We make garden furniture for retail chains and have no lounger in the range. We want a one-person wooden sun lounger with an adjustable backrest and wheels at one end, for terraces and lawns.

1. Volume is 5,000 a year. Cost to make, packed, is at most 75 euros.
2. It carries a 160 kg user: 1,600 N anywhere on the seat, including through one knee or by sitting on the foot end, without breaking or tipping. The backrest takes 1,000 N, spread over it, in every position.
3. It still carries the seat load on a lawn with a hollow under its middle.
4. The backrest lies flat and has at least four raised positions, the lowest under 30 degrees and the steepest at least 55. Lifting it too far must not let it drop.
5. The seat is 280 to 380 mm high. Overall length is at most 2,150 mm.
6. It passes through a garden gate with 800 mm clear.
7. One person wheels it over grass and a 20 mm door sill, lifting no more than 100 N.
8. Mass is at most 24 kg.
9. For the carton and for winter, its longest dimension comes down to 1,300 mm or less. Winter storage must not mean taking the whole lounger apart.
10. The buyer finishes it at home with supplied hand keys and an ordinary screwdriver in 45 minutes.
11. It stays outdoors all season, in rain and sun. Water must run off, and no gap between neighbouring slats exceeds 30 mm.
12. We dry, machine, bend, join, upholster and finish timber in our own factory. Regular suppliers cover fasteners, castings, pressings, tube, wire, plastics, rubber and fabric.

# The design

**Loads, from the lawn up**

1. **Size the frame for the hollow.** With the middle legs unsupported, the lounger spans 1,684 mm from the wheels to the foot legs. A 1,600 N load near mid-span gives 1,600 × 883 × 801 / 1,684 = 672 N·m, or 336 N·m in each side. A sitter close to one rail puts nearly all of it in that side. On flat ground the middle legs relieve this, so the hollow decides the rails.

2. **Use acacia for all the wood.** Teak weathers better but strains the 75 euro limit. Pine is cheap but needs preservative outdoors. I take 74 MPa as acacia's bending strength. Rails are 76 × 25 mm. At the middle legs' bolts, counting only the 11.5 mm of thickness outside the leg's lap and deducting the bolt hole, the stress with the load above them is 336 N·m / 8,700 mm³ = 39 MPa. Close to one rail, the same load gives up to 77 MPa.

**Two metres of lounger in 1.3 metres**

3. **Fold the frame top to top.** One-piece rails would be 1,876 mm long. Two loose halves would pack, but the owner would have to line up two large frames every spring. Two strap hinges on the rails' top edges let the foot half turn over onto the head half.

4. **Let wood carry the weight at the seam and steel the pull.** The seam is S-shaped. The head rail's nose runs 64 mm under the foot rail and supports it. A sitter near the seam, or a lift at the end slat, tries to open the joint at the bottom, so a 30 × 3 mm galvanised plate is bolted low across each seam. With a lever of 45 to 50 mm, 336 N·m gives 6.7 to 7.5 kN. That is 104 to 116 MPa across a bolt hole (21.5 × 3 mm), and 3.4 to 3.7 kN on each of the two inserts at either side of the seam. Sitting at one edge nearly doubles these.

**A knee on one slat**

5. **Join the slats underneath.** A single 45 × 18 mm slat over 590 mm would see 1,600 × 590 / 4 / 2,430 mm³ = 97 MPa and break. Slats 24 mm thick would survive at 55 MPa but add about 1.8 kg. A 40 × 17 mm bearer screwed under the middle of each half shares the load for about 0.5 kg. The head bearer has only four slats to share among, and the last, at the fold, would still see 69 MPa. That one slat is 24 mm thick: even alone it sees 55 MPa. The bearer is cut 6 mm thinner to pass under it. Slats sit at 69.5 mm pitch, leaving 24.5 mm gaps for rain.

**Holding a reclining back**

6. **Prop it far from its pivot.** A load of 1,000 N square to the back, 396 mm from the pivot, makes 396 N·m. Ratchet fittings of 40 mm radius at the pivots would carry about 5 kN each on their teeth. A 292 mm prop has a 206 mm lever in its lowest notch, so it carries 1.92 kN, or 0.96 kN at each rack. Its bar drops into the notches by weight, without a spring. The 20 mm tenon sees 19 MPa where it leaves the arm.

7. **Five notches at 76 mm pitch** give 23.5, 38, 48, 56 and 63 degrees. Steep flanks take the load, and 19-degree ramps let the bar trail upward.

8. **Stop the over-lift.** At 69 degrees the stiles' tails meet the racks' ends. The bar is then on a last, steeper ramp that sends it back into the top notch.

**Wheeling it away**

9. **Put the wheels outside the rails.** This gives 706 mm over the axle bolts' heads, inside the 800 mm gate, so the seat need not be narrowed.

10. **Make the wheels 202 mm over the tyres.** They carry about 114 N while being pushed. A 20 mm sill then needs about 85 N of push, against 127 N with 120 mm wheels. The 194 mm wooden disc comes from a board under 200 mm wide.

11. **Turn on clamped sleeves.** A 25 mm steel sleeve is longer than the 24 mm across wheel and bush flanges, so tightening the axle bolt does not brake the wheel. The same sleeve serves the backrest pivots.

12. **Rake the foot legs.** Their laps must stay under the full-depth rail, before it sweeps up to its end, but the feet must stand near the end slat. The rake puts the foot's front edge 83 mm beyond the lap's centre. A 1,600 N load on the end slat's outer edge tips with 133 N·m, and the lounger's weight holds with about 187 N·m. The rails end level with that edge, and the end slat is the grip. Handles 74 mm longer would let a user on their tips turn it over, with 1,600 × 0.157 = 251 N·m.

13. **Set the axles close to the head end.** A 160 kg user can sit on the end of the lowered back. The axles stand 82 mm from the rails' ends, so 1,600 × 0.082 = 131 N·m tips and about 206 × 0.775 = 160 N·m holds. With the axles 100 mm further in, 291 N·m would tip. The head cross rail is only 20 mm wide, to clear the legs' laps. The racks' lowest tooth has a lap behind it instead of solid rail, so it hangs on a 12 mm neck, which sees about 22 MPa.

**Making 5,000 a year**

- Rails, stiles, racks, legs, prop arms and shaped slats: sawn blanks, CNC routed. Inside corners suit the cutter, and grain runs along the piece.
- Plain slats, cross rails, stretchers, bearers, batten and cleats: moulded strip cut to length. Few sections keep cost down: the head cross rail is stretcher strip, but the thick slat adds a section. The head bearer's end is routed thinner.
- Prop bar and axle bar: round rod, with tenons turned on the prop bar.
- Wheels: drilled, cut round and grooved in one set-up.
- Tyres: EPDM, compression-moulded.
- Sleeves: 12 × 1.5 mm stainless tube, cut and tumbled.
- Splice plates: stamped flat, so one plate fits both sides.
- Bought: connector and pivot bolts, cross dowels, tee nuts, inserts, hinges, bushes, washers, sleeve nuts and wood screws.
- Head and middle legs each fit either side, which saves two part numbers.

**Assembly**

1. Glue the head half, foot half, backrest and prop bare, with waterproof glue. Screw on racks, bearers, batten and cleats.
2. Dip these frames and the loose wooden parts in oil.
3. Bolt the prop to the cleats. Drive the tee nuts into the legs, press the bushes into the wheels and stretch on the tyres, since the buyer has only keys and a screwdriver.
4. Join the halves with the hinges, drive in the inserts and bolt in the backrest.
5. The buyer unfolds the frame and bolts each pair of legs to its stretcher or axle bar, the head pair with the wheels.
6. The buyer pushes the laps into the rails, bolts them, and bolts on the splice plates. There are 26 bolts and two key sizes; a screwdriver lines up the cross dowels.

**Check against the brief**

1. Cost: not costed. Acacia, shared sections, shared legs and catalogue hardware serve it. A priced parts list with labour and packing is due before release.
2. Seat and back loads: missed as long as the splice plates can be forgotten. Tipping is met: 133 N·m against 187 at the foot end, and 131 against 160 at the head end. Strength with the plates on is to be tested. With one knee on a slat I estimate up to 43 MPa generally, 51 MPa in the foot half's first slat and at most 55 MPa in the thick one across the fold. Against 74 MPa, that is the weakest place in the seat.
3. Hollow: missed, with the plates forgotten or on. A load close to one rail puts up to 7.5 kN on each insert at the seam, with an estimated capacity of 4.4 to 6 kN each, and up to 77 MPa in the lapped rail against 74. Once both are strengthened, it is to be tested.
4. Backrest: met, flat plus five positions, 23.5 to 63 degrees. The over-lift stop works by geometry; its behaviour with play is to be tested.
5. Seat height and length: met, 330 mm and 1,895 mm over the tyres.
6. Gate: met, 706 mm.
7. Lift and sill: to be tested. With the back raised, the centre of mass is about 800 mm from the axles, and the lift at the end slat is 206 × 800 / 1,783 = 92 N.
8. Mass: met, 21.0 kg.
9. Folded length: met, 1,157 mm with the wheels on and the plates left on the foot half. Four bolts come out.
10. Buyer's assembly time: to be tested.
11. Weather and gaps: gaps met. Slats are 24.5 mm apart in the seat and 26.5 mm in the back, and the flat back stands 26 mm from the seat. Cutting its lowest slat away around the pivot bolts' heads would leave 42 mm there. The slat keeps its full width to 3 mm from the stiles and is hollowed 2 mm underneath, which clears the heads by 2.5 mm. Rain drains through the gaps, but run-off from mortises, laps and the racks' notches isn't shown. That and season-long weathering are to be tested; the oil needs renewing once or twice a year.
12. Own factory: met. The wood is sawn, routed, moulded, turned, glued and oiled; your regular suppliers cover the metal, plastic and rubber parts.

Still open:

- The forward stop only ends the swing: 100 N at the backrest's top puts about 0.8 kN on each tail, so the lounger must not be hauled by its backrest. Either the tails and racks' ends are strengthened, or you agree to a warning on the product; I have no answer yet.

Two changes are still missing from the model that follows, and they hold up its release:

- The lounger must not be used without its splice plates. Owners can forget them, so they must latch by themselves on unfolding; latches, plates and inserts have to be worked out for 15 kN a side.
- The rails need more wood at the middle legs' laps, for 672 N·m in one side.

design.py (build123d, millimetres) builds the pieces and their assembly, and ends with product, the parts list, where each made piece names the folder of its shop programs. Its other words: bodies: what moves as one, the first standing still; joins: how the copies of a body hold; joints: a tree, each at 0 in the pose drawn; after: joints that move first; holds_by: the pair that keeps a setting, or hand, or load; stops: copies that meet at the end of a range; order: each copy with the way it comes from, and how far; show: about six seconds of the product at work; comes_out: pulls right out; slack: loose by nature, but captive; prop: only held or worked on; carries: the load of its use; yearly: how many are made in a year; spec: the ratings, loads, sizes and flows of such a product. Part 1 of 2:

FILE: design.py
"""Folding acacia sun lounger with a propped backrest and two wheels."""
from math import acos, asin, atan2, cos, degrees, hypot, radians, sin, tan

from build123d import *


# x runs from the fold toward the foot end. Heights named _Y are measured from the rails' top edge,
# or on the backrest from its pivot; heights named _Z from the floor.
NEAR, FAR = SIDES = (-1, 1)
SEAT_H = 335
WIDTH = 640
EASE = 3  # radius of the eased edges
CORNER = 4
GLUE_GAP, SOCKET_GAP, LAP_GAP = 0.1, 0.3, 0.6  # a side; bolted joints leave the wood room to swell

# Side rails
RAIL_H, RAIL_T = 76, 25
HEAD_END, FOOT_END = -965, 911
INSIDE = WIDTH / 2 - RAIL_T
SCARF = [(0, 0, 0), (2, -25, 35), (56, -55, 35), (64, -RAIL_H, 0)]  # x, y, corner radius
FOOT_SWEEP = [(820, -RAIL_H, 40), (FOOT_END, -47, 26)]  # the rails end level with the end slat, which is the grip
HOUSING, LEAD_IN = 11, 1  # depth of the mortises and chamfer of their mouths
PAST_SEAM = 10  # the eased edges run on past the seam, which stays sharp

# Slats and cross rails
SLAT_W, SEAT_SLAT_T, BACK_SLAT_T = 45, 18, 14
SLAT_DROP = 5  # below the edge of rail or stile
SEAT_PITCH = 69.5
HEAD_SLATS, FOOT_SLATS = 4, 12
SLAT_X = [(i + 0.5) * SEAT_PITCH for i in range(-HEAD_SLATS, FOOT_SLATS + 1)]  # the last is the end slat
SEAT_SLAT_Y = -SLAT_DROP - SEAT_SLAT_T / 2
FOLD_SLAT_X, FOLD_SLAT_T = SLAT_X[HEAD_SLATS - 1], 24  # thicker, as the short head bearer ends under it
FOLD_SLAT_Y = -SLAT_DROP - FOLD_SLAT_T / 2
FOLD_SLAT_SINK = FOLD_SLAT_T - SEAT_SLAT_T
SEAT_SLAT_L = 2 * (INSIDE + HOUSING)
END_SLAT_BOW, TOP_RAIL_BOW = 20, 15  # how much wider these two are in the middle
STILE_H, STILE_T = 40, 22  # the flat backrest lies flush, on the head cross rail
CROSS_W, CROSS_H = 36, 22
CROSS_X = [-3 * SEAT_PITCH, 3 * SEAT_PITCH]
CROSS_Y = -STILE_H - CROSS_H / 2
BEARER_W, BEARER_OVER = 40, 14  # a bearer under the middle of each half shares a knee's load among the slats
BEARER_T = STILE_H - SLAT_DROP - SEAT_SLAT_T  # it lies on the cross rail

# Legs, lapped into the rails from the inside
LEG_T, LEG_W, FOOT_LEG_W = 23, 78, 90  # thinner than the rail, so that a leg and its nuts slide in behind the rack
LEG_INSIDE = WIDTH / 2 - LEG_T
LEG_H = SEAT_H - RAIL_H
HEAD_LEG_H = 200
HEAD_LEG_X, MIDDLE_LEG_X, FOOT_LEG_X = -883, -78, 745
FOOT_LEG_BACK = [(-FOOT_LEG_W / 2, -20, 120), (21, -174, 400), (25, -LEG_H, CORNER)]
FOOT_LEG_FRONT = [(87, -LEG_H, CORNER), (91, -184, 400), (FOOT_LEG_W / 2, -5, 30)]
LAP_H, LAP_T, LAP_R = 40, LEG_T / 2, 8
LAP_DEPTH = RAIL_T - LAP_T
LEG_BOLT_DX, LEG_BOLT_UP = (-15, 15), 11
LEG_BOLT_Y = LEG_BOLT_UP - RAIL_H
M6_HOLE, M8_HOLE, TEE_NUT_HOLE = 7, 9, 8  # for M6 and M8 connector bolts and M6 tee nuts
INSERT_D, INSERT_L, INSERT_HOLE, INSERT_DEPTH = 13, 20, 11, 22  # M8 inserts; the hole just clears their 10.8 core

# Stretchers
STRETCHER_W, STRETCHER_H = 20, 28
HEAD_CROSS_X, HEAD_CROSS_Y = -940, -STILE_H - STRETCHER_H / 2  # a cross rail of the same strip, to clear the head legs' laps
MIDDLE_STRETCHER_Z, FOOT_STRETCHER_Z, FOOT_STRETCHER_DX = 82, 90, 48
AXLE_BAR_D = 28
SOCKET = 8  # depth in the leg
STRETCHER_L = 2 * (LEG_INSIDE + SOCKET)
DOWEL_IN, END_BORE = 33, 53  # cross dowel and bolt hole, from the stretcher's end
DOWEL_L, M6_DOWEL_D, M8_DOWEL_D, DOWEL_PLAY = 16, 10, 12, 0.2

# Wheels
TYRE_D, WHEEL_D, WHEEL_T = 202, 194, 22
AXLE_Z = TYRE_D / 2
WHEEL_HOLE_D, WHEEL_HOLE_R, WHEEL_HOLES = 18, 55, 4
BEAD_W, BEAD_H = 8, 4  # the bead holds the tyre on
TYRE_BORE = WHEEL_D - 1  # as moulded; the rim stretches it by about as much as the load flattens it
SLEEVE_D, SLEEVE_WALL, SLEEVE_L = 12, 1.5, 25  # bolted tight; wheels and backrest turn on these tubes
BUSH_D, BUSH_L, BUSH_FLANGE_D, BUSH_FLANGE_T = 14, 9, 20, 1  # two flanged bushes 12 x 14 x 9 in each wheel
BUSH_OVERSIZE = 0.1  # as sold, for a press fit in a hole of their nominal size
PENNY_D, PENNY_T = 30, 1.5
WHEEL_SPACERS = 2  # washers that keep the tyre off the leg

# Backrest, drawn flat about its pivot; it reaches toward -x
PIVOT_X, PIVOT_DROP = -294, 26
PIVOT_HOLE, PIVOT_BOLT_L = SLEEVE_D + 0.5, 40  # ISO 4762 M8, from the inside into an insert in the rail
FLOAT = 1  # a side, on the sleeves of backrest and prop
STILE_L, STILE_TOP_R = 669, 14
STILE_OUT = INSIDE - PENNY_T - FLOAT
STILE_IN = STILE_OUT - STILE_T
STILE_REAR = PIVOT_DROP - STILE_H
STOP_ANGLE = 69  # here the stiles' tails meet the racks' ends, with the bar just past the last tooth
TAIL_L, TAIL_REAR = 48, -19  # the flat backrest's tails lie under the first seat slat
TAIL = [(-40, STILE_REAR, 30), (-15, TAIL_REAR, 30), (TAIL_L, TAIL_REAR, CORNER), (TAIL_L, 1, 8), (20, 1, 7), (20, PIVOT_DROP, 16)]
BACK_SLAT_W, BACK_PITCH, BACK_FIRST, BACK_SLATS = 42, 68.5, 19, 8
BACK_X = [-BACK_FIRST - i * BACK_PITCH for i in range(BACK_SLATS + 2)]  # the first is the bottom rail, the last the top rail
BACK_SLAT_Y = PIVOT_DROP - SLAT_DROP - BACK_SLAT_T / 2
BACK_SLAT_L = 2 * (STILE_IN + HOUSING)
HAUNCH_W, HAUNCH_L, HAUNCH_R = 16, 14, 3  # cut off the bottom rail's ends, to clear the pivots
RELIEF_L, RELIEF_W, RELIEF_H = 55, 9, 2  # hollowed out under it beside the stiles, to clear the pivot bolts
BATTEN_W, BATTEN_T, BATTEN_OVER = 25, 14, 18

# Racks, drawn where they lie on the head rails
RACK_T, RACK_FROM = 20, -912
RACK_TOP, NOTCH_ROOT, REST_Y = -46, -66, -61  # the flat backrest's bar lies on the rest
CREST_Y = -STILE_H - 1  # the last ramp rises to just under the flat stile, so that the bar cannot swing over it
NOTCH_PITCH, NOTCHES = 76, 5
NOTCH_X = [-837 + i * NOTCH_PITCH for i in range(NOTCHES)]
RAMP, END_RAMP, FLANK = 19, 35, 85  # slopes of the teeth, and of the ramps before and after them
NOSE = 64  # slope of the foot end: the stile's tail meets it low down, far from the pivot
RACK_SCREWS = [(x - 22, -63) for x in (-778, *NOTCH_X[2:], -340)]  # none over the leg's lap

# Prop, and the cleats that carry it, drawn about its pivot
CLEAT_W, CLEAT_H, CLEAT_FROM, CLEAT_TO = 20, 20, -27, 37
PROP_X, PROP_Y = -294, STILE_REAR - CLEAT_H / 2
CLEAT_BEVEL = -5  # from here on the cleat is bevelled, to lie on a tooth's ramp when the backrest is flat
CLEAT_SCREWS = [(-16, 0), (17, RAMP)]  # where each enters the stile, and its slant
ARM_L, ARM_W, ARM_T = 292, 34, 18
CLEAT_HOLE, ARM_HOLE = 6.5, 8.5  # an M6 bolt clamps a sleeve nut to the cleat, and the arm swings free on it
SLEEVE_NUT_L, PROP_WASHER_D, PROP_WASHER_T = 20, 18, 1.6
ARM_OUT = STILE_IN - PROP_WASHER_T - FLOAT
BAR_D, BAR_TENON_D, BAR_CHAMFER = 25, 20, 1
BAR_L, BAR_SHOULDER = 2 * STILE_OUT, ARM_OUT - ARM_T
NOTCH_R, REST_X = BAR_TENON_D / 2, PIVOT_X + PROP_X - ARM_L

# Fold
HINGE_W, LEAF_L, LEAF_T, KNUCKLE_D, HINGE_PIN_D = 18, 50, 2, 7, 3
HINGE_IN, HINGE_SCREWS = 10, (25, 43)  # from the rail's outer face and from the pin

# A steel plate is bolted across each seam, inside the rail, when the lounger is set up
SPLICE_L, SPLICE_W, SPLICE_T, SPLICE_R, SPLICE_HOLE = 346, 30, 3, 5, 8.5
SPLICE_Y, SPLICE_HOLES = -56, (-155, 0, 110, 155)  # one each side of the middle leg's lap and two in the foot rail
SPLICE_BOLTS = [(x, SPLICE_Y) for x in SPLICE_HOLES]

# Wood screws 3.5
SCREW_D, SCREW_HEAD, SCREW_HOLE, PILOT = 3.5, 7, 4, 2.5
SHORT_SCREW, BEARER_SCREW, LONG_SCREW = 25, 30, 35
SLAT_PILOT, SEAT_PILOT, RAIL_PILOT, HINGE_PILOT = 10, 13, 16, 24  # depths

# Glued ends in each board: their centres, width and height
HEAD_HOUSINGS = {"slat": ([(x, SEAT_SLAT_Y) for x in SLAT_X[:HEAD_SLATS - 1]], SLAT_W, SEAT_SLAT_T),
                 "fold slat": ([(FOLD_SLAT_X, FOLD_SLAT_Y)], SLAT_W, FOLD_SLAT_T),
                 "cross rail": ([(CROSS_X[0], CROSS_Y)], CROSS_W, CROSS_H),
                 "head cross rail": ([(HEAD_CROSS_X, HEAD_CROSS_Y)], STRETCHER_W, STRETCHER_H)}
FOOT_HOUSINGS = {"slat": ([(x, SEAT_SLAT_Y) for x in SLAT_X[HEAD_SLATS:]], SLAT_W, SEAT_SLAT_T),
                 "cross rail": ([(CROSS_X[1], CROSS_Y)], CROSS_W, CROSS_H)}
STILE_HOUSINGS = {"slat": ([(x, BACK_SLAT_Y) for x in BACK_X[1:]], BACK_SLAT_W, BACK_SLAT_T),
                  "bottom rail": ([(BACK_X[0] - HAUNCH_W / 2, BACK_SLAT_Y)], BACK_SLAT_W - HAUNCH_W, BACK_SLAT_T)}

# Strips screwed under the slats: width, thickness, run past the end screws, and the slats' places
BATTEN = (BATTEN_W, BATTEN_T, BATTEN_OVER, BACK_X[::-1])
HEAD_BEARER = (BEARER_W, BEARER_T, BEARER_OVER, SLAT_X[:HEAD_SLATS])
FOOT_BEARER = (BEARER_W, BEARER_T, BEARER_OVER, SLAT_X[HEAD_SLATS:])

UP = (Align.CENTER, Align.CENTER, Align.MIN)
DOWN = (Align.CENTER, Align.CENTER, Align.MAX)


# ---------------------------------------------------------------- shared features
def outline(*corners):
    """A polygon of (x, y, radius) with its corners rounded."""
    with BuildSketch() as sketch:
        with BuildLine():
            Polyline(*[(x, y) for x, y, _ in corners], close=True)
        make_face()
        for x, y, radius in corners:
            if radius:
                fillet(sketch.vertices().sort_by_distance((x, y, 0))[0], radius)
    return sketch.sketch


def board(shape, thickness):
    """An outline extruded about z = 0, with the edges of both faces eased."""
    with BuildPart() as piece:
        extrude(shape, thickness / 2, dir=(0, 0, 1), both=True)
        levels = piece.edges().group_by(Axis.Z)
        fillet(levels[0] + levels[-1], EASE)
    return piece.part


def strip(width, height, length):
    """A moulded strip along z."""
    with BuildPart() as piece:
        with BuildSketch():
            RectangleRounded(width, height, EASE)
        extrude(amount=length / 2, both=True)
    return piece.part


def inner_face(side, thickness):
    """The face of a near or far board that looks into the lounger."""
    return Plane.XY.offset(side * thickness / 2)


def mortises(side, thickness, centres, width, height, depth, gap=GLUE_GAP, radius=EASE):
    """Cuts pockets with a gap all round into the inner face of the board being built."""
    with BuildPart() as cutter:
        with BuildSketch(inner_face(side, thickness)):
            with Locations(*centres):
                RectangleRounded(width + 2 * gap, height + 2 * gap, radius + gap)
        extrude(amount=-side * depth)
    add(cutter.part, mode=Mode.SUBTRACT)


def housings(side, thickness, ends):
    """Mortises for glued ends, with chamfered mouths that lead them in."""
    for centres, width, height in ends.values():
        mortises(side, thickness, centres, width, height, HOUSING)
        chamfer(edges(Select.LAST).group_by(Axis.Z)[-1 if side > 0 else 0], LEAD_IN)


def drilled(points, toward):
    """Places for holes that are drilled at these points, in this direction."""
    return Locations(*[Plane(point, z_dir=-Vector(toward)) for point in points])


def on_inner_face(side, thickness, centres):
    return drilled([(x, y, side * thickness / 2) for x, y in centres], (0, 0, -side))


def leg_bolts(*legs_x, y=LEG_BOLT_Y):
    return [(x + dx, y) for x in legs_x for dx in LEG_BOLT_DX]


# ---------------------------------------------------------------- frame
def head_rail_outline():
    over = SCARF[-1][0] + PAST_SEAM
    return outline((HEAD_END, 0, CORNER), (HEAD_END, -RAIL_H, CORNER), (over, -RAIL_H, CORNER), (over, 0, CORNER))


def foot_rail_outline():
    return outline((-PAST_SEAM, 0, CORNER), (-PAST_SEAM, -RAIL_H, CORNER), *FOOT_SWEEP, (FOOT_END, 0, CORNER))


def scarf_waste(half):
    """What the S-shaped seam takes off a head rail (half = -1) or a foot rail (1)."""
    x = -half * 100
    return outline(*SCARF, (x, -RAIL_H, 0), (x, 0, 0))


def hinge_pilots(side, half):
    """Points on the top edge of a head rail (half = -1) or a foot rail (1)."""
    return [(half * x, 0, side * (HINGE_IN - RAIL_T / 2)) for x in HINGE_SCREWS]


def make_head_rail(side):
    with BuildPart() as rail:
        add(board(head_rail_outline(), RAIL_T))
        extrude(scarf_waste(-1), RAIL_T, both=True, mode=Mode.SUBTRACT)
        housings(side, RAIL_T, HEAD_HOUSINGS)
        mortises(side, RAIL_T, [(HEAD_LEG_X, -RAIL_H), (MIDDLE_LEG_X, -RAIL_H)], LEG_W, 2 * LAP_H, LAP_DEPTH, LAP_GAP, LAP_R)
        with on_inner_face(side, RAIL_T, leg_bolts(HEAD_LEG_X, MIDDLE_LEG_X)):
            Hole(M6_HOLE / 2)
        with on_inner_face(side, RAIL_T, RACK_SCREWS):
            Hole(PILOT / 2, RAIL_PILOT)
        with on_inner_face(side, RAIL_T, [(PIVOT_X, -PIVOT_DROP), *SPLICE_BOLTS[:2]]):
            Hole(INSERT_HOLE / 2, INSERT_DEPTH)
        with drilled(hinge_pilots(side, -1), (0, -1, 0)):
            Hole(PILOT / 2, HINGE_PILOT)
    return rail.part


def make_foot_rail(side):
    with BuildPart() as rail:
        add(board(foot_rail_outline(), RAIL_T))
        extrude(scarf_waste(1), RAIL_T, both=True, mode=Mode.SUBTRACT)
        housings(side, RAIL_T, FOOT_HOUSINGS)
        mortises(side, RAIL_T, [(FOOT_LEG_X, -RAIL_H)], FOOT_LEG_W, 2 * LAP_H, LAP_DEPTH, LAP_GAP, LAP_R)
        with on_inner_face(side, RAIL_T, leg_bolts(FOOT_LEG_X)):
            Hole(M6_HOLE / 2)
        with on_inner_face(side, RAIL_T, SPLICE_BOLTS[2:]):
            Hole(INSERT_HOLE / 2, INSERT_DEPTH)
        with drilled(hinge_pilots(side, 1), (0, -1, 0)):
            Hole(PILOT / 2, HINGE_PILOT)
    return rail.part


def make_cross_rail():
    return strip(CROSS_W, CROSS_H, SEAT_SLAT_L)


def make_head_cross_rail():
    return strip(STRETCHER_W, STRETCHER_H, SEAT_SLAT_L)


def make_splice_plate():
    with BuildPart() as plate:
        with BuildSketch():
            RectangleRounded(SPLICE_L, SPLICE_W, SPLICE_R)
        extrude(amount=SPLICE_T)
        with Locations(*[(x, 0) for x in SPLICE_HOLES]):
            Hole(SPLICE_HOLE / 2)
    return plate.part


def plain_slat(width, thickness, length, pilot):
    with BuildPart() as slat:
        add(strip(width, thickness, length))
        with drilled([(0, -thickness / 2, 0)], (0, 1, 0)):
            Hole(PILOT / 2, pilot)
    return slat.part


def shaped_slat(shape, thickness, pilot):
    with BuildPart() as slat:
        add(board(shape, thickness))
        with drilled([(0, 0, -thickness / 2)], (0, 0, 1)):
            Hole(PILOT / 2, pilot)
    return slat.part


def make_seat_slat():
    return plain_slat(SLAT_W, SEAT_SLAT_T, SEAT_SLAT_L, SEAT_PILOT)


def make_fold_slat():
    return plain_slat(SLAT_W, FOLD_SLAT_T, SEAT_SLAT_L, SEAT_PILOT + FOLD_SLAT_SINK)


def bowed_outline(length, width, bow):
    """A slat along x whose +y edge is an arc between two parallel ends."""
    x, y = length / 2, width / 2
    spring = x - HOUSING - 2
    with BuildSketch() as sketch:
        with BuildLine():
            sides = Polyline((-spring, y), (-x, y), (-x, -y), (x, -y), (x, y), (spring, y))
            ThreePointArc(sides @ 1, (0, y + bow), sides @ 0)
        make_face()
        fillet(sketch.vertices().filter_by_position(Axis.X, -spring - 1, spring + 1), 20)
        corners = sketch.vertices().group_by(Axis.X)
        fillet(corners[0] + corners[-1], CORNER)
    return sketch.sketch


def end_slat_outline():
    return bowed_outline(SEAT_SLAT_L, SLAT_W, END_SLAT_BOW)


def make_end_slat():
    return shaped_slat(end_slat_outline(), SEAT_SLAT_T, SEAT_PILOT)


def middle(places):
    return (places[0] + places[-1]) / 2


def screwed_strip(width, thickness, over, places):
    with BuildPart() as piece:
        add(strip(width, thickness, places[-1] - places[0] + 2 * over))
        with drilled([(0, -thickness / 2, z - middle(places)) for z in places], (0, 1, 0)):
            CounterSinkHole(SCREW_HOLE / 2, SCREW_HEAD / 2, counter_sink_angle=90)
    return piece.part


def make_head_bearer():
    """Its end is cut thinner, to pass under the fold slat."""
    with BuildPart() as bearer:
        add(screwed_strip(*HEAD_BEARER))
        with Locations((0, BEARER_T / 2, FOLD_SLAT_X - middle(SLAT_X[:HEAD_SLATS]))):
            Box(2 * BEARER_W, 2 * FOLD_SLAT_SINK, SLAT_W + 2, mode=Mode.SUBTRACT)
    return bearer.part


def make_foot_bearer():
    return screwed_strip(*FOOT_BEARER)


def rack_nose():
    """The x of the rack's lower corner at the foot end; rounded, it touches the stile's tail at STOP_ANGLE."""
    stop, rise = radians(STOP_ANGLE), PIVOT_DROP - RAIL_H + EASE
    centre = PIVOT_X + (TAIL_REAR - EASE - rise * cos(stop)) / sin(stop)
    return centre + EASE / tan(radians(NOSE / 2))


def rack_outline():
    """Saw teeth, each with a ramp and a steep flank that the bar bears on; a last ramp sends the bar back into the last notch."""
    def ramp(notch, root, slope, crest=RACK_TOP):
        toe = notch + NOTCH_R * tan(radians(slope / 2))
        return [(toe, root, NOTCH_R), (toe + (crest - root) / tan(radians(slope)), crest, 2)]

    top = [(RACK_FROM, REST_Y, 2), *ramp(REST_X, REST_Y, END_RAMP)]
    for notch in NOTCH_X:
        heel = notch - NOTCH_R * tan(radians(FLANK / 2))
        top += [(heel - (RACK_TOP - NOTCH_ROOT) / tan(radians(FLANK)), RACK_TOP, 2), (heel, NOTCH_ROOT, NOTCH_R)]
        top += ramp(notch, NOTCH_ROOT, END_RAMP, CREST_Y) if notch == NOTCH_X[-1] else ramp(notch, NOTCH_ROOT, RAMP)
    top += [(rack_nose() - (RACK_TOP + RAIL_H) / tan(radians(NOSE)), RACK_TOP, 2)]
    return outline((RACK_FROM, -RAIL_H, 2), (rack_nose(), -RAIL_H, EASE), *reversed(top))


def make_rack(side):
    with BuildPart() as rack:
        extrude(rack_outline(), RACK_T / 2, both=True)
        with on_inner_face(side, RACK_T, RACK_SCREWS):
            CounterSinkHole(SCREW_HOLE / 2, SCREW_HEAD / 2, counter_sink_angle=90)
    return rack.part


# ---------------------------------------------------------------- legs; origin in the middle of the shoulder
def straight_leg_outline(height):
    half = LEG_W / 2
    return outline((-half, LAP_H, LAP_R), (-half, -height, CORNER), (half, -height, CORNER), (half, LAP_H, LAP_R))


def foot_leg_outline():
    half = FOOT_LEG_W / 2
    return outline((-half, LAP_H, LAP_R), *FOOT_LEG_BACK, *FOOT_LEG_FRONT, (half, LAP_H, LAP_R))


def lapped_leg(shape, side):
    """The outer half is cut away at the top, so that the rail sits on a shoulder."""
    with BuildPart() as leg:
        add(board(shape, LEG_T))
        with BuildSketch():
            Rectangle(2 * FOOT_LEG_W, 2 * LAP_H, align=(Align.CENTER, Align.MIN))
        extrude(amount=-side * LAP_T, mode=Mode.SUBTRACT)
        with on_inner_face(side, LEG_T, leg_bolts(0, y=LEG_BOLT_UP)):
            Hole(TEE_NUT_HOLE / 2)
    return leg.part


AXLE_AT = (0, AXLE_Z - LEG_H)
MIDDLE_STRETCHER_AT = (0, MIDDLE_STRETCHER_Z - LEG_H)
FOOT_STRETCHER_AT = (FOOT_STRETCHER_DX, FOOT_STRETCHER_Z - LEG_H)

def make_head_leg():
    with BuildPart() as leg:
        add(lapped_leg(straight_leg_outline(HEAD_LEG_H), FAR))
        with on_inner_face(FAR, LEG_T, [AXLE_AT]):
            CounterBoreHole(M8_HOLE / 2, AXLE_BAR_D / 2 + SOCKET_GAP, SOCKET)
    return leg.part


def standing_leg(shape, side, stretcher_at):
    with BuildPart() as leg:
        add(lapped_leg(shape, side))
        mortises(side, LEG_T, [stretcher_at], STRETCHER_W, STRETCHER_H, SOCKET, SOCKET_GAP)
        with on_inner_face(side, LEG_T, [stretcher_at]):
            Hole(M6_HOLE / 2)
    return leg.part


def make_middle_leg():
    return standing_leg(straight_leg_outline(LEG_H), FAR, MIDDLE_STRETCHER_AT)


def make_foot_leg(side):
    return standing_leg(foot_leg_outline(), side, FOOT_STRETCHER_AT)


def make_stretcher():
    with BuildPart() as bar:
        add(strip(STRETCHER_W, STRETCHER_H, STRETCHER_L))
        for end in SIDES:
            with drilled([(0, 0, end * STRETCHER_L / 2)], (0, 0, -end)):
                Hole(M6_HOLE / 2, END_BORE)
            with drilled([(0, -STRETCHER_H / 2, end * (STRETCHER_L / 2 - DOWEL_IN))], (0, 1, 0)):
                Hole((M6_DOWEL_D + DOWEL_PLAY) / 2, (STRETCHER_H + DOWEL_L) / 2)
    return bar.part


def make_axle_bar():
    with BuildPart() as bar:
        Cylinder(AXLE_BAR_D / 2, STRETCHER_L)
        for end in SIDES:
            with drilled([(0, 0, end * STRETCHER_L / 2)], (0, 0, -end)):
                Hole(M8_HOLE / 2, END_BORE)
            with drilled([(0, -AXLE_BAR_D / 2, end * (STRETCHER_L / 2 - DOWEL_IN))], (0, 1, 0)):
                Hole((M8_DOWEL_D + DOWEL_PLAY) / 2, (AXLE_BAR_D + DOWEL_L) / 2)
    return bar.part


# ---------------------------------------------------------------- wheels
def make_wheel():
    with BuildPart() as wheel:
        Cylinder(WHEEL_D / 2, WHEEL_T)
        with BuildSketch():  # groove for the tyre's bead
            Circle(WHEEL_D / 2)
            Circle(WHEEL_D / 2 - BEAD_H, mode=Mode.SUBTRACT)
        extrude(amount=BEAD_W / 2, both=True, mode=Mode.SUBTRACT)
        Hole(BUSH_D / 2)
        with PolarLocations(WHEEL_HOLE_R, WHEEL_HOLES):
            Hole(WHEEL_HOLE_D / 2)
    return wheel.part

def make_tyre():
    with BuildPart() as tyre:
        with BuildSketch(Plane.XZ) as section:
            with Locations((TYRE_BORE / 2, 0)):
                Rectangle((TYRE_D - TYRE_BORE) / 2, WHEEL_T, align=(Align.MIN, Align.CENTER))
                Rectangle(BEAD_H, BEAD_W, align=(Align.MAX, Align.CENTER))
            fillet(section.vertices().group_by(Axis.X)[-1], 2)
            fillet(section.vertices().group_by(Axis.X)[0], 0.5)
        revolve(axis=Axis.Z)
    return tyre.part


def make_axle_sleeve():
    with BuildPart() as sleeve:
        Cylinder(SLEEVE_D / 2, SLEEVE_L)
        Hole(SLEEVE_D / 2 - SLEEVE_WALL)
    return sleeve.part


# ---------------------------------------------------------------- backrest and prop
def stile_outline():
    return outline((-STILE_L, PIVOT_DROP, CORNER), (-STILE_L, STILE_REAR, STILE_TOP_R), *TAIL)


def cleat_screws():
    """The head of each screw about the prop's pivot, and the way it is driven: square to the cleat's back or its bevel."""
    for x, slant in CLEAT_SCREWS:
        way = Vector(-sin(radians(slant)), cos(radians(slant)))
        entry = Vector(x, CLEAT_H / 2)
        yield entry - way * (entry - Vector(CLEAT_BEVEL, -CLEAT_H / 2)).dot(way), way


def cleat_pilots(side):
    """The same screws where they enter a stile; the cleat is flush with its inner face."""
    return [((PROP_X + x, STILE_REAR, side * (STILE_T - CLEAT_W) / 2), tuple(way)) for (x, _), (_, way) in zip(CLEAT_SCREWS, cleat_screws())]


def make_stile(side):
    with BuildPart() as stile:
        add(board(stile_outline(), STILE_T))
        housings(side, STILE_T, STILE_HOUSINGS)
        Hole(PIVOT_HOLE / 2)
        for at, way in cleat_pilots(side):
            with drilled([at], way):
                Hole(PILOT / 2, RAIL_PILOT)
    return stile.part


def make_back_slat():
    return plain_slat(BACK_SLAT_W, BACK_SLAT_T, BACK_SLAT_L, SLAT_PILOT)


def top_rail_outline():
    return bowed_outline(BACK_SLAT_L, BACK_SLAT_W, TOP_RAIL_BOW)


def make_top_rail():
    return shaped_slat(top_rail_outline(), BACK_SLAT_T, SLAT_PILOT)


def bottom_rail_outline():
    x, y = BACK_SLAT_L / 2, BACK_SLAT_W / 2
    end = [(x, y, CORNER), (x, HAUNCH_W - y, CORNER), (x - HAUNCH_L, HAUNCH_W - y, HAUNCH_R), (x - HAUNCH_L, -y, CORNER)]
    return outline(*[(-x, y, radius) for x, y, radius in end], *reversed(end))


def make_bottom_rail():
    with BuildPart() as rail:
        add(shaped_slat(bottom_rail_outline(), BACK_SLAT_T, SLAT_PILOT))
        with Locations(*[(end * (STILE_IN - RELIEF_L / 2), -BACK_SLAT_W / 2, -BACK_SLAT_T / 2) for end in SIDES]):
            Box(RELIEF_L, 2 * RELIEF_W, 2 * RELIEF_H, mode=Mode.SUBTRACT)
    return rail.part


def make_batten():
    return screwed_strip(*BATTEN)


def make_cleat():
    """The block behind a stile that carries the prop's bolt; its +y face is glued to the stile."""
    with BuildPart() as cleat:
        with BuildSketch(Plane.YZ.offset(CLEAT_FROM)):
            RectangleRounded(CLEAT_H, CLEAT_W, EASE)
        extrude(amount=CLEAT_TO - CLEAT_FROM)
        split(bisect_by=Plane((CLEAT_BEVEL, -CLEAT_H / 2, 0), z_dir=(-sin(radians(RAMP)), cos(radians(RAMP)), 0)))
        Hole(CLEAT_HOLE / 2)
        for head, way in cleat_screws():
            with drilled([head], way):
                CounterSinkHole(SCREW_HOLE / 2, SCREW_HEAD / 2, counter_sink_angle=90)
    return cleat.part


def arm_outline():
    with BuildSketch() as sketch:
        with Locations((-ARM_L / 2, 0)):
            SlotCenterToCenter(ARM_L, ARM_W)
    return sketch.sketch


def make_prop_arm():
    with BuildPart() as arm:
        add(board(arm_outline(), ARM_T))
        Hole(ARM_HOLE / 2)
        with Locations((-ARM_L, 0)):
            Hole((BAR_TENON_D + GLUE_GAP) / 2)
    return arm.part


def make_prop_bar():
    """Its round tenons pass through the arms and lie in the racks."""
    with BuildPart() as bar:
        Cylinder(BAR_TENON_D / 2, BAR_L)
        chamfer(bar.edges().filter_by(GeomType.CIRCLE), BAR_CHAMFER)
        Cylinder(BAR_D / 2, 2 * BAR_SHOULDER)
    return bar.part


# ---------------------------------------------------------------- bought parts
CONNECTOR = {6: (5.3, 14.5, 2, 4, 2.6, 1), 8: (7.1, 19, 3.3, 5, 3.1, 1.25)}  # shank, head, its height, key, socket, pitch
# thread, length, length of thread
LEG_BOLT, PROP_BOLT, STRETCHER_BOLT, SPLICE_BOLT, AXLE_BOLT = (6, 20, 18), (6, 35, 30), (6, 60, 30), (8, 20, 18), (8, 90, 35)
TEE_NUT_H, TEE_NUT_T = 12, 1.3


def hex_socket(z, key, depth):
    with BuildPart() as socket:
        with BuildSketch(Plane.XY.offset(z)):
            RegularPolygon(key / 2, 6, major_radius=False)
        extrude(amount=-depth)
    return socket.part


def make_connector_bolt(d, length, thread):
    shank, head, head_h, key, socket, pitch = CONNECTOR[d]
    with BuildPart() as bolt:
        Cylinder(head / 2, head_h, align=UP)
        chamfer(bolt.edges().sort_by(Axis.Z)[-1], 0.45 * head_h, 0.8 * head_h)
        Cylinder(shank / 2, length - 1, align=DOWN)
        with Locations((0, 0, -length)):
            Cylinder(d / 2, thread, align=UP)
        chamfer(bolt.edges().sort_by(Axis.Z)[0], 0.6 * pitch)
        add(hex_socket(head_h, key, socket), mode=Mode.SUBTRACT)
    return bolt.part


def make_tee_nut():
    """M6, flange 19."""
    with BuildPart() as nut:
        with BuildSketch():
            Circle(19 / 2)
            with PolarLocations(0, 4):  # a prong is bent out of each gap into the wood, and left undrawn
                Polygon((5.5, 0), (11, 0), (9.5, 6), align=None, mode=Mode.SUBTRACT)
        extrude(amount=TEE_NUT_T)
        with Locations((0, 0, TEE_NUT_T)):
            Cylinder(7.7 / 2, TEE_NUT_H, align=DOWN)
        Hole(6 / 2)
    return nut.part


def make_cross_dowel(thread, d):
    """The slotted end lies on z = 0; the thread runs along x."""
    with BuildPart() as barrel:
        Cylinder(d / 2, DOWEL_L, align=DOWN)
        chamfer(barrel.edges().filter_by(GeomType.CIRCLE), 0.5)
        with Locations((0, 0, -DOWEL_L / 2)):
            Cylinder(thread / 2, 2 * d, rotation=(0, 90, 0), mode=Mode.SUBTRACT)
        Box(2 * d, 1.5, 3, mode=Mode.SUBTRACT)
    return barrel.part


def make_washer(hole, d, thickness):
    with BuildPart() as washer:
        Cylinder(d / 2, thickness, align=UP)
        Hole(hole / 2)
    return washer.part


def make_pivot_bolt():
    """ISO 4762 M8."""
    with BuildPart() as bolt:
        Cylinder(13 / 2, 8, align=UP)
        Cylinder(8 / 2, PIVOT_BOLT_L, align=DOWN)
        add(hex_socket(8, 6, 4), mode=Mode.SUBTRACT)
    return bolt.part


def make_insert():
    """M8, flush; outside it has a coarse thread that cuts its way into the wood."""
    with BuildPart() as insert:
        Cylinder(INSERT_D / 2, INSERT_L, align=DOWN)
        chamfer(insert.edges().sort_by(Axis.Z)[0], 1)
        Hole(8 / 2)
        add(hex_socket(0, 8.2, 5), mode=Mode.SUBTRACT)
    return insert.part


def make_sleeve_nut():
    """M6, sleeve 8, head 17."""
    with BuildPart() as nut:
        Cylinder(17 / 2, 2, align=UP)
        fillet(nut.edges().sort_by(Axis.Z)[-1], 1.2)
        Cylinder(8 / 2, SLEEVE_NUT_L, align=DOWN)
        with Locations((0, 0, -3)):
            Cylinder(6 / 2, SLEEVE_NUT_L, align=DOWN, mode=Mode.SUBTRACT)
        add(hex_socket(2, 4, 4), mode=Mode.SUBTRACT)
    return nut.part


def make_bush():
    with BuildPart() as bush:
        Cylinder(BUSH_FLANGE_D / 2, BUSH_FLANGE_T, align=UP)
        Cylinder((BUSH_D + BUSH_OVERSIZE) / 2, BUSH_L - BUSH_FLANGE_T, align=DOWN)
        Hole((SLEEVE_D + 0.1) / 2)
    return bush.part


def make_wood_screw(d, length):
    with BuildPart() as screw:
        with BuildSketch(Plane.XZ):
            Polygon((0, 0), (0, -length), (0.15, -length), (d / 2, 1.2 * d - length), (d / 2, -d / 2), (d, 0), align=None)
        revolve(axis=Axis.Z)
        for turn in (0, 90):  # cross recess
            Box(d, 0.8, 2.4, rotation=(0, 0, turn), mode=Mode.SUBTRACT)
    return screw.part


def make_hinge_leaf(half):
    """Strap hinge, open flat on z = 0: the head leaf (half = -1) has the outer knuckles and the pin."""
    pitch = HINGE_W / 3
    knuckles = [(-pitch, pitch), (pitch, pitch)] if half < 0 else [(0, pitch - 0.2)]
    root = KNUCKLE_D / 2 + 0.2
    with BuildPart() as leaf:
        with Locations((half * (LEAF_L + root) / 2, 0, 0)):
            Box(LEAF_L - root, HINGE_W, LEAF_T, align=UP)
        fillet(leaf.edges().filter_by(Axis.Z).group_by(Axis.X)[0 if half < 0 else -1], 3)
        for y, width in knuckles:
            with Locations((half * root / 2, y, 0)):
                Box(root, width, LEAF_T, align=UP)
            with Locations((0, y, KNUCKLE_D / 2)):
                Cylinder(KNUCKLE_D / 2, width, rotation=(90, 0, 0))
        with Locations((0, 0, KNUCKLE_D / 2)):
            if half < 0:
                Cylinder(HINGE_PIN_D / 2, HINGE_W, rotation=(90, 0, 0))
            else:
                Cylinder(HINGE_PIN_D / 2 + 0.03, HINGE_W, rotation=(90, 0, 0), mode=Mode.SUBTRACT)
        with Locations(*[(half * x, 0, LEAF_T) for x in HINGE_SCREWS]):
            CounterSinkHole(SCREW_HOLE / 2, SCREW_HEAD / 2, counter_sink_angle=90)
    return leaf.part


# ---------------------------------------------------------------- the triangle of backrest, prop and frame
PIVOT = (PIVOT_X, 0, SEAT_H - PIVOT_DROP)
REACH = hypot(PROP_X, PROP_Y)  # from the backrest's pivot to the prop's
BAR_Y = NOTCH_ROOT + NOTCH_R


def angles(x):
    """The backrest's angle, and the prop's to it, with the bar in this notch."""
    span, drop = hypot(PIVOT_X - x, PIVOT_DROP + BAR_Y), atan2(-PIVOT_DROP - BAR_Y, PIVOT_X - x)
    back = acos((REACH**2 + span**2 - ARM_L**2) / (2 * REACH * span)) - drop - asin(PROP_Y / REACH)
    prop = acos((REACH**2 + ARM_L**2 - span**2) / (2 * REACH * ARM_L)) + asin(PROP_Y / REACH)
    return degrees(back), 180 - degrees(prop)


def prop_at_stop():
    """The prop's angle to the backrest at its forward stop, where the bar leans on the last ramp."""
    stop, ramp = radians(STOP_ANGLE), radians(END_RAMP)
    x = PIVOT_X + PROP_X * cos(stop) + PROP_Y * sin(stop) - NOTCH_X[-1]
    y = -PIVOT_DROP - PROP_X * sin(stop) + PROP_Y * cos(stop) - BAR_Y
    return STOP_ANGLE + END_RAMP + degrees(asin((y * cos(ramp) - x * sin(ramp)) / ARM_L))


BACK_ANGLE, PROP_ANGLE = angles(NOTCH_X[2])
BACK = Location(PIVOT, (0, BACK_ANGLE, 0))
PROP = BACK * Location((PROP_X, 0, PROP_Y), (0, -PROP_ANGLE, 0))


def upright(x, y, z):
    """Stands a board on edge, or lays a strip across the lounger."""
    return Location((x, y, z), (90, 0, 0))


def lengthwise(places, z):
    """Lays a strip along the middle of the lounger, under these slats."""
    return Location((middle(places), 0, z), (90, 90, 0))


def facing(way, x, y, z):
    """Turns a part's z toward -y or +y."""
    return Location((x, y, z), (-90 * way, 0, 0))


def copies(name, *numbers):
    return [f"{name}-{n}" for n in numbers]


def run(name, first, last):
    return copies(name, *range(first, last + 1))


if __name__ == "__main__":
    rail_y, stile_y, outside = INSIDE + RAIL_T / 2, STILE_IN + STILE_T / 2, WIDTH / 2
    leg_y, hinge_y, cleat_y = outside - LEG_T / 2, outside - HINGE_IN, STILE_IN + CLEAT_W / 2
    wheel_y = outside + WHEEL_SPACERS * PENNY_T + SLEEVE_L / 2
    washers_y = [*(outside + k * PENNY_T for k in range(WHEEL_SPACERS)), wheel_y + SLEEVE_L / 2]
    dowel_y, bolt_z = STRETCHER_L / 2 - DOWEL_IN, SEAT_H + LEG_BOLT_Y
    batten_z, bearer_z = BACK_SLAT_Y - (BACK_SLAT_T + BATTEN_T) / 2, SEAT_H - STILE_H + BEARER_T / 2
    stretchers = [(MIDDLE_LEG_X, MIDDLE_STRETCHER_Z), (FOOT_LEG_X + FOOT_STRETCHER_DX, FOOT_STRETCHER_Z)]
    cleats = [BACK * upright(PROP_X, s * cleat_y, PROP_Y) for s in SIDES]
    upper_screw, lower_screw = (Plane(head, z_dir=-way).location for head, way in cleat_screws())
    bolts_x = [x for x, _ in leg_bolts(HEAD_LEG_X, MIDDLE_LEG_X, FOOT_LEG_X)]
    under, slot_down = Rot(180, 0, 0), Rot(180, 0, 90)

    cross_rail, seat_slat, back_slat = make_cross_rail(), make_seat_slat(), make_back_slat()
    head_leg, middle_leg, stretcher, plate = make_head_leg(), make_middle_leg(), make_stretcher(), make_splice_plate()
    wheel, tyre, sleeve, cleat, arm = make_wheel(), make_tyre(), make_axle_sleeve(), make_cleat(), make_prop_arm()
    leg_bolt, prop_bolt, stretcher_bolt, splice_bolt, axle_bolt = (
        make_connector_bolt(*size) for size in (LEG_BOLT, PROP_BOLT, STRETCHER_BOLT, SPLICE_BOLT, AXLE_BOLT))
    tee_nut, m6_dowel, m8_dowel = make_tee_nut(), make_cross_dowel(6, M6_DOWEL_D), make_cross_dowel(8, M8_DOWEL_D)
    penny, prop_washer = make_washer(8.4, PENNY_D, PENNY_T), make_washer(6.4, PROP_WASHER_D, PROP_WASHER_T)
    pivot_bolt, insert, sleeve_nut, bush = make_pivot_bolt(), make_insert(), make_sleeve_nut(), make_bush()
    short_screw, bearer_screw, long_screw = (make_wood_screw(SCREW_D, length) for length in (SHORT_SCREW, BEARER_SCREW, LONG_SCREW))
    head_leaf, foot_leaf = make_hinge_leaf(-1), make_hinge_leaf(1)

    assembly = Compound(children=[
        upright(0, -rail_y, SEAT_H) * make_head_rail(NEAR),  # Near head rail-1
        upright(0, rail_y, SEAT_H) * make_head_rail(FAR),  # Far head rail-1
        upright(0, -rail_y, SEAT_H) * make_foot_rail(NEAR),  # Near foot rail-1
        upright(0, rail_y, SEAT_H) * make_foot_rail(FAR),  # Far foot rail-1
        *[upright(x, 0, SEAT_H + CROSS_Y) * cross_rail for x in CROSS_X],  # Cross rail
        upright(HEAD_CROSS_X, 0, SEAT_H + HEAD_CROSS_Y) * make_head_cross_rail(),  # Head cross rail-1
        *[upright(x, 0, SEAT_H + SEAT_SLAT_Y) * seat_slat for x in SLAT_X[:-1] if x != FOLD_SLAT_X],  # Seat slat
        upright(FOLD_SLAT_X, 0, SEAT_H + FOLD_SLAT_Y) * make_fold_slat(),  # Fold slat-1
        Location((SLAT_X[-1], 0, SEAT_H + SEAT_SLAT_Y), (0, 0, -90)) * make_end_slat(),  # End slat-1
        lengthwise(SLAT_X[:HEAD_SLATS], bearer_z) * make_head_bearer(),  # Head bearer-1
        lengthwise(SLAT_X[HEAD_SLATS:], bearer_z) * make_foot_bearer(),  # Foot bearer-1
        *[Pos(x, 0, bearer_z - BEARER_T / 2) * under * bearer_screw for x in SLAT_X],  # Bearer screw
        upright(0, RACK_T / 2 - INSIDE, SEAT_H) * make_rack(NEAR),  # Near rack-1
        upright(0, INSIDE - RACK_T / 2, SEAT_H) * make_rack(FAR),  # Far rack-1
        *[facing(-s, x, s * (INSIDE - RACK_T), SEAT_H + y) * long_screw for s in SIDES for x, y in RACK_SCREWS],  # Rack screw
        *[Pos(0, s * hinge_y, SEAT_H) * head_leaf for s in SIDES],  # Hinge head leaf
        *[Pos(0, s * hinge_y, SEAT_H) * foot_leaf for s in SIDES],  # Hinge foot leaf
        *[Pos(h * x, s * hinge_y, SEAT_H + LEAF_T) * short_screw for h in (-1, 1) for s in SIDES for x in HINGE_SCREWS],  # Hinge screw
        *[facing(-s, 0, s * INSIDE, SEAT_H + SPLICE_Y) * plate for s in SIDES],  # Splice plate

        *[facing(-s, x, s * INSIDE, SEAT_H + y) * insert for x, y in SPLICE_BOLTS for s in SIDES],  # Splice insert
        *[facing(-s, x, s * (INSIDE - SPLICE_T), SEAT_H + y) * splice_bolt for x, y in SPLICE_BOLTS for s in SIDES],  # Splice bolt
        *[Location((HEAD_LEG_X, s * leg_y, LEG_H), (90, 90 - 90 * s, 0)) * head_leg for s in SIDES],  # Head leg
        *[Location((MIDDLE_LEG_X, s * leg_y, LEG_H), (90, 90 - 90 * s, 0)) * middle_leg for s in SIDES],  # Middle leg
        upright(FOOT_LEG_X, -leg_y, LEG_H) * make_foot_leg(NEAR),  # Near foot leg-1
        upright(FOOT_LEG_X, leg_y, LEG_H) * make_foot_leg(FAR),  # Far foot leg-1
        *[facing(s, x, s * outside, bolt_z) * leg_bolt for x in bolts_x for s in SIDES],  # Leg bolt
        *[facing(-s, x, s * LEG_INSIDE, bolt_z) * tee_nut for x in bolts_x for s in SIDES],  # Tee nut
        *[upright(x, 0, z) * stretcher for x, z in stretchers],  # Stretcher
        *[facing(s, x, s * outside, z) * stretcher_bolt for x, z in stretchers for s in SIDES],  # Stretcher bolt
        *[Pos(x, s * dowel_y, z - DOWEL_L / 2) * slot_down * m6_dowel for x, z in stretchers for s in SIDES],  # Stretcher dowel
        upright(HEAD_LEG_X, 0, AXLE_Z) * make_axle_bar(),  # Axle bar-1
        *[Pos(HEAD_LEG_X, s * dowel_y, AXLE_Z - DOWEL_L / 2) * slot_down * m8_dowel for s in SIDES],  # Axle dowel
        *[facing(s, HEAD_LEG_X, s * (washers_y[-1] + PENNY_T), AXLE_Z) * axle_bolt for s in SIDES],  # Axle bolt
        *[facing(s, HEAD_LEG_X, s * y, AXLE_Z) * penny for y in washers_y for s in SIDES],  # Wheel washer
        *[upright(HEAD_LEG_X, s * wheel_y, AXLE_Z) * sleeve for s in SIDES],  # Axle sleeve
        *[facing(face, HEAD_LEG_X, s * wheel_y + face * WHEEL_T / 2, AXLE_Z) * bush for face in SIDES for s in SIDES],  # Wheel bush
        *[upright(HEAD_LEG_X, s * wheel_y, AXLE_Z) * wheel for s in SIDES],  # Wheel
        *[upright(HEAD_LEG_X, s * wheel_y, AXLE_Z) * tyre for s in SIDES],  # Tyre
        *[facing(-s, PIVOT_X, s * INSIDE, PIVOT[2]) * insert for s in SIDES],  # Pivot insert
        *[facing(-s, PIVOT_X, s * INSIDE, PIVOT[2]) * penny for s in SIDES],  # Pivot washer
        *[upright(PIVOT_X, s * (INSIDE - PENNY_T - SLEEVE_L / 2), PIVOT[2]) * sleeve for s in SIDES],  # Pivot sleeve
        *[facing(-s, PIVOT_X, s * (INSIDE - PENNY_T - SLEEVE_L), PIVOT[2]) * pivot_bolt for s in SIDES],  # Pivot bolt
        BACK * upright(0, -stile_y, 0) * make_stile(NEAR),  # Near stile-1
        BACK * upright(0, stile_y, 0) * make_stile(FAR),  # Far stile-1
        *[BACK * upright(x, 0, BACK_SLAT_Y) * back_slat for x in BACK_X[1:-1]],  # Back slat
        BACK * Location((BACK_X[0], 0, BACK_SLAT_Y), (0, 0, 90)) * make_bottom_rail(),  # Bottom rail-1
        BACK * Location((BACK_X[-1], 0, BACK_SLAT_Y), (0, 0, 90)) * make_top_rail(),  # Top rail-1
        BACK * lengthwise(BACK_X, batten_z) * make_batten(),  # Batten-1
        *[BACK * Pos(x, 0, batten_z - BATTEN_T / 2) * under * short_screw for x in BACK_X],  # Batten screw
        *[place * cleat for place in cleats],  # Cleat
        *[place * upper_screw * long_screw for place in cleats],  # Cleat screw
        *[place * lower_screw * short_screw for place in cleats],  # Cleat toe screw
        *[BACK * facing(s, PROP_X, s * (STILE_IN + CLEAT_W), PROP_Y) * prop_bolt for s in SIDES],  # Prop bolt
        *[BACK * facing(-s, PROP_X, s * STILE_IN, PROP_Y) * prop_washer for s in SIDES],  # Prop washer
        *[BACK * facing(-s, PROP_X, s * (STILE_IN - PROP_WASHER_T - SLEEVE_NUT_L), PROP_Y) * sleeve_nut for s in SIDES],  # Prop nut
        *[PROP * upright(0, s * (ARM_OUT - ARM_T / 2), 0) * arm for s in SIDES],  # Prop arm
        PROP * upright(-ARM_L, 0, 0) * make_prop_bar(),  # Prop bar-1
    ])

# ---------------------------------------------------------------- product
def thread(male, d, pitch, start, end):
    return {"male": male, "d": d, "pitch": pitch, "from": start, "to": end}


def connector_bolt(d, length, threaded):
    key, pitch = CONNECTOR[d][3], CONNECTOR[d][5]
    return {"bought": f"furniture connector bolt M{d} x {length}, {key} mm hex socket, yellow zinc steel, locking patch",
            "material": "zinc steel", "finish": "brass",  # yellow-passivated zinc
            "threads": [thread(True, d, pitch, [0, 0, -length], [0, 0, threaded - length])]}


def cross_dowel(m, d):
    return {"bought": f"cross dowel barrel nut M{m}, {d} x {DOWEL_L}, slotted, steel", "material": "mild steel S235",
            "finish": "zinc steel", "threads": [thread(False, m, CONNECTOR[m][5], [-d / 2, 0, -DOWEL_L / 2], [d / 2, 0, -DOWEL_L / 2])]}


def put(names, way, travel):
    return {"put": names if isinstance(names, list) else [names], "from": list(way), "travel": travel}


def both_sides(near, far, travel, inside=False):
    """Two steps: the near copies and the far ones, each from its own side or from between the rails."""
    way = 1 if inside else -1
    return [put(near, (0, way, 0), travel), put(far, (0, -way, 0), travel)]


def leg_pair(name, legs, bar, dowels, nut, bolting):
    nuts = both_sides(copies("Tee nut", nut, nut + 2), copies("Tee nut", nut + 1, nut + 3), 20, inside=True)
    return {"group": name, "steps": [{"put": [bar]}, put(dowels, BELOW, 30), *both_sides(*legs, 20), *bolting, *nuts]}


def mount_wheel(n, way):
    return [{"group": f"wheel {n}", "steps": [{"put": [f"Wheel-{n}"]}, put(f"Tyre-{n}", way, 30),
                                              *both_sides(f"Wheel bush-{n}", f"Wheel bush-{n + 2}", 20), put(f"Axle sleeve-{n}", way, 30)]},
            *[put(piece, way, 100) for piece in (*copies("Wheel washer", n, n + 2), f"@wheel {n}", f"Wheel washer-{n + 4}", f"Axle bolt-{n}")]]


WOODEN = ["Near head rail", "Far head rail", "Near foot rail", "Far foot rail", "Cross rail", "Head cross rail",
          "Seat slat", "Fold slat", "End slat",
          "Head bearer", "Foot bearer", "Near rack", "Far rack", "Head leg", "Middle leg", "Near foot leg", "Far foot leg",
          "Stretcher", "Axle bar", "Wheel", "Near stile", "Far stile", "Back slat", "Bottom rail", "Top rail", "Batten",
          "Cleat", "Prop arm", "Prop bar"]
OILED = "#bc6a32 oiled acacia"
STAINLESS = {"material": "stainless steel 304", "finish": "stainless steel"}
HINGE = {"bought": f"strap hinge {2 * LEAF_L} x {HINGE_W} x {LEAF_T}, stainless steel, 2 screws a leaf", **STAINLESS}
SHORT, MEDIUM, LONG = ({"bought": f"WOOD {SCREW_D}x{length}", **STAINLESS} for length in (SHORT_SCREW, BEARER_SCREW, LONG_SCREW))
SLEEVE = {"folder": "axle_sleeve", **STAINLESS}
PENNY = {"bought": f"large or penny washer M8, {PENNY_D} x {PENNY_T}, zinc steel", "material": "mild steel", "finish": "zinc steel"}
INSERT = {"bought": f"screw-in furniture nut M8, {INSERT_D} x {INSERT_L}, self-cutting, without flange", "material": "zinc alloy", "finish": "zinc",
          "threads": [thread(False, 8, 1.25, [0, 0, -INSERT_L], [0, 0, -5]), thread(True, INSERT_D, -4, [0, 0, 0], [0, 0, -INSERT_L])]}
ABOVE, BELOW, NEAR_SIDE, FAR_SIDE = (0, 0, 1), (0, 0, -1), (0, -1, 0), (0, 1, 0)
BEHIND = (-sin(radians(BACK_ANGLE)), 0, -cos(radians(BACK_ANGLE)))
BEHIND_BEVEL = (-sin(radians(BACK_ANGLE - RAMP)), 0, -cos(radians(BACK_ANGLE - RAMP)))
IN_HEAD_RAILS = run("Seat slat", 1, HEAD_SLATS - 1) + ["Fold slat-1", "Cross rail-1", "Head cross rail-1"]
IN_FOOT_RAILS = run("Seat slat", HEAD_SLATS, HEAD_SLATS + FOOT_SLATS - 1) + ["End slat-1", "Cross rail-2"]
IN_STILES = run("Back slat", 1, BACK_SLATS) + ["Bottom rail-1", "Top rail-1"]
FOOT_BEARER_SCREWS = run("Bearer screw", HEAD_SLATS + 1, len(SLAT_X))
FOLDED = 180 + degrees(atan2(KNUCKLE_D, FOOT_END))
UNSCREWED = 18 * 360
FOLD_BOLTS = {f"splice bolt {n}": place for n, place in enumerate([(x, s) for x in SPLICE_HOLES[:2] for s in SIDES], 1)}
EASED, TRAILING = 2.5, 7  # degrees of backrest and prop at which the bar clears its tooth
NAMED_SIDES = (("near", NEAR), ("far", FAR))

product = {
    "name": "Folding wooden sun lounger",
    "yearly": 5000,
    "pieces": {
        **{name: {"folder": name.lower().replace(" ", "_"), "material": "acacia", "finish": OILED} for name in WOODEN},
        "Tyre": {"folder": "tyre", "material": "rubber EPDM", "finish": "#5c6164 rubber"},
        "Axle sleeve": SLEEVE, "Pivot sleeve": SLEEVE,
        "Splice plate": {"folder": "splice_plate", "material": "galvanised steel DX51D", "finish": "zinc steel"},
        "Hinge head leaf": HINGE, "Hinge foot leaf": HINGE,
        "Hinge screw": SHORT, "Batten screw": SHORT, "Cleat toe screw": SHORT, "Bearer screw": MEDIUM, "Rack screw": LONG, "Cleat screw": LONG,
        "Leg bolt": connector_bolt(*LEG_BOLT), "Stretcher bolt": connector_bolt(*STRETCHER_BOLT), "Axle bolt": connector_bolt(*AXLE_BOLT),
        "Prop bolt": connector_bolt(*PROP_BOLT), "Splice bolt": connector_bolt(*SPLICE_BOLT),
        "Pivot bolt": {"bought": f"ISO4762 M8x{PIVOT_BOLT_L}", **STAINLESS},
        "Stretcher dowel": cross_dowel(6, M6_DOWEL_D), "Axle dowel": cross_dowel(8, M8_DOWEL_D),
        "Tee nut": {"bought": f"tee nut M6 x {TEE_NUT_H}, four prongs, steel", "material": "mild steel", "finish": "zinc steel",
                    "threads": [thread(False, 6, 1, [0, 0, TEE_NUT_T - TEE_NUT_H], [0, 0, TEE_NUT_T])]},
        "Splice insert": INSERT, "Pivot insert": INSERT, "Wheel washer": PENNY, "Pivot washer": PENNY,
        "Wheel bush": {"bought": f"flanged plain bush {SLEEVE_D} x {BUSH_D} x {BUSH_L}, flange {BUSH_FLANGE_D}, plastic",
                       "material": "filled pa6 with solid lubricant", "finish": "dark grey plastic"},
        "Prop washer": {**PENNY, "bought": f"large or penny washer ISO7093 M6, {PROP_WASHER_D} x {PROP_WASHER_T}, zinc steel"},
        "Prop nut": {"bought": f"sleeve nut M6 x {SLEEVE_NUT_L}, flat head 17, hexagon socket 4, steel", "material": "mild steel S235",
                     "finish": "zinc steel", "threads": [thread(False, 6, 1, [0, 0, -SLEEVE_NUT_L], [0, 0, -3])]},
    },
    "bodies": {
        "head half": ["Near head rail-1", "Far head rail-1"],
        "foot half": ["Near foot rail-1", "Far foot rail-1", *IN_FOOT_RAILS, "Foot bearer-1", *FOOT_BEARER_SCREWS,
                      "Near foot leg-1", "Far foot leg-1", "Stretcher-2",
                      *run("Leg bolt", 9, 12), *run("Tee nut", 9, 12), *run("Stretcher bolt", 3, 4), *run("Stretcher dowel", 3, 4),
                      *run("Hinge foot leaf", 1, 2), *run("Hinge screw", 5, 8),
                      *run("Splice plate", 1, 2), *run("Splice insert", 5, 8), *run("Splice bolt", 5, 8)],
        "backrest": ["Near stile-1", "Far stile-1", *IN_STILES, "Batten-1", *run("Batten screw", 1, len(BACK_X)),
                     *[f"{name}-{n}" for name in ("Cleat", "Cleat screw", "Cleat toe screw", "Prop bolt", "Prop washer", "Prop nut") for n in (1, 2)]],
        "prop": ["Prop arm-1", "Prop arm-2", "Prop bar-1"],
        "near wheel": ["Wheel-1", "Tyre-1", *copies("Wheel bush", 1, 3)], "far wheel": ["Wheel-2", "Tyre-2", *copies("Wheel bush", 2, 4)],
        **{name: [f"Splice bolt-{n}"] for n, name in enumerate(FOLD_BOLTS, 1)},
    },
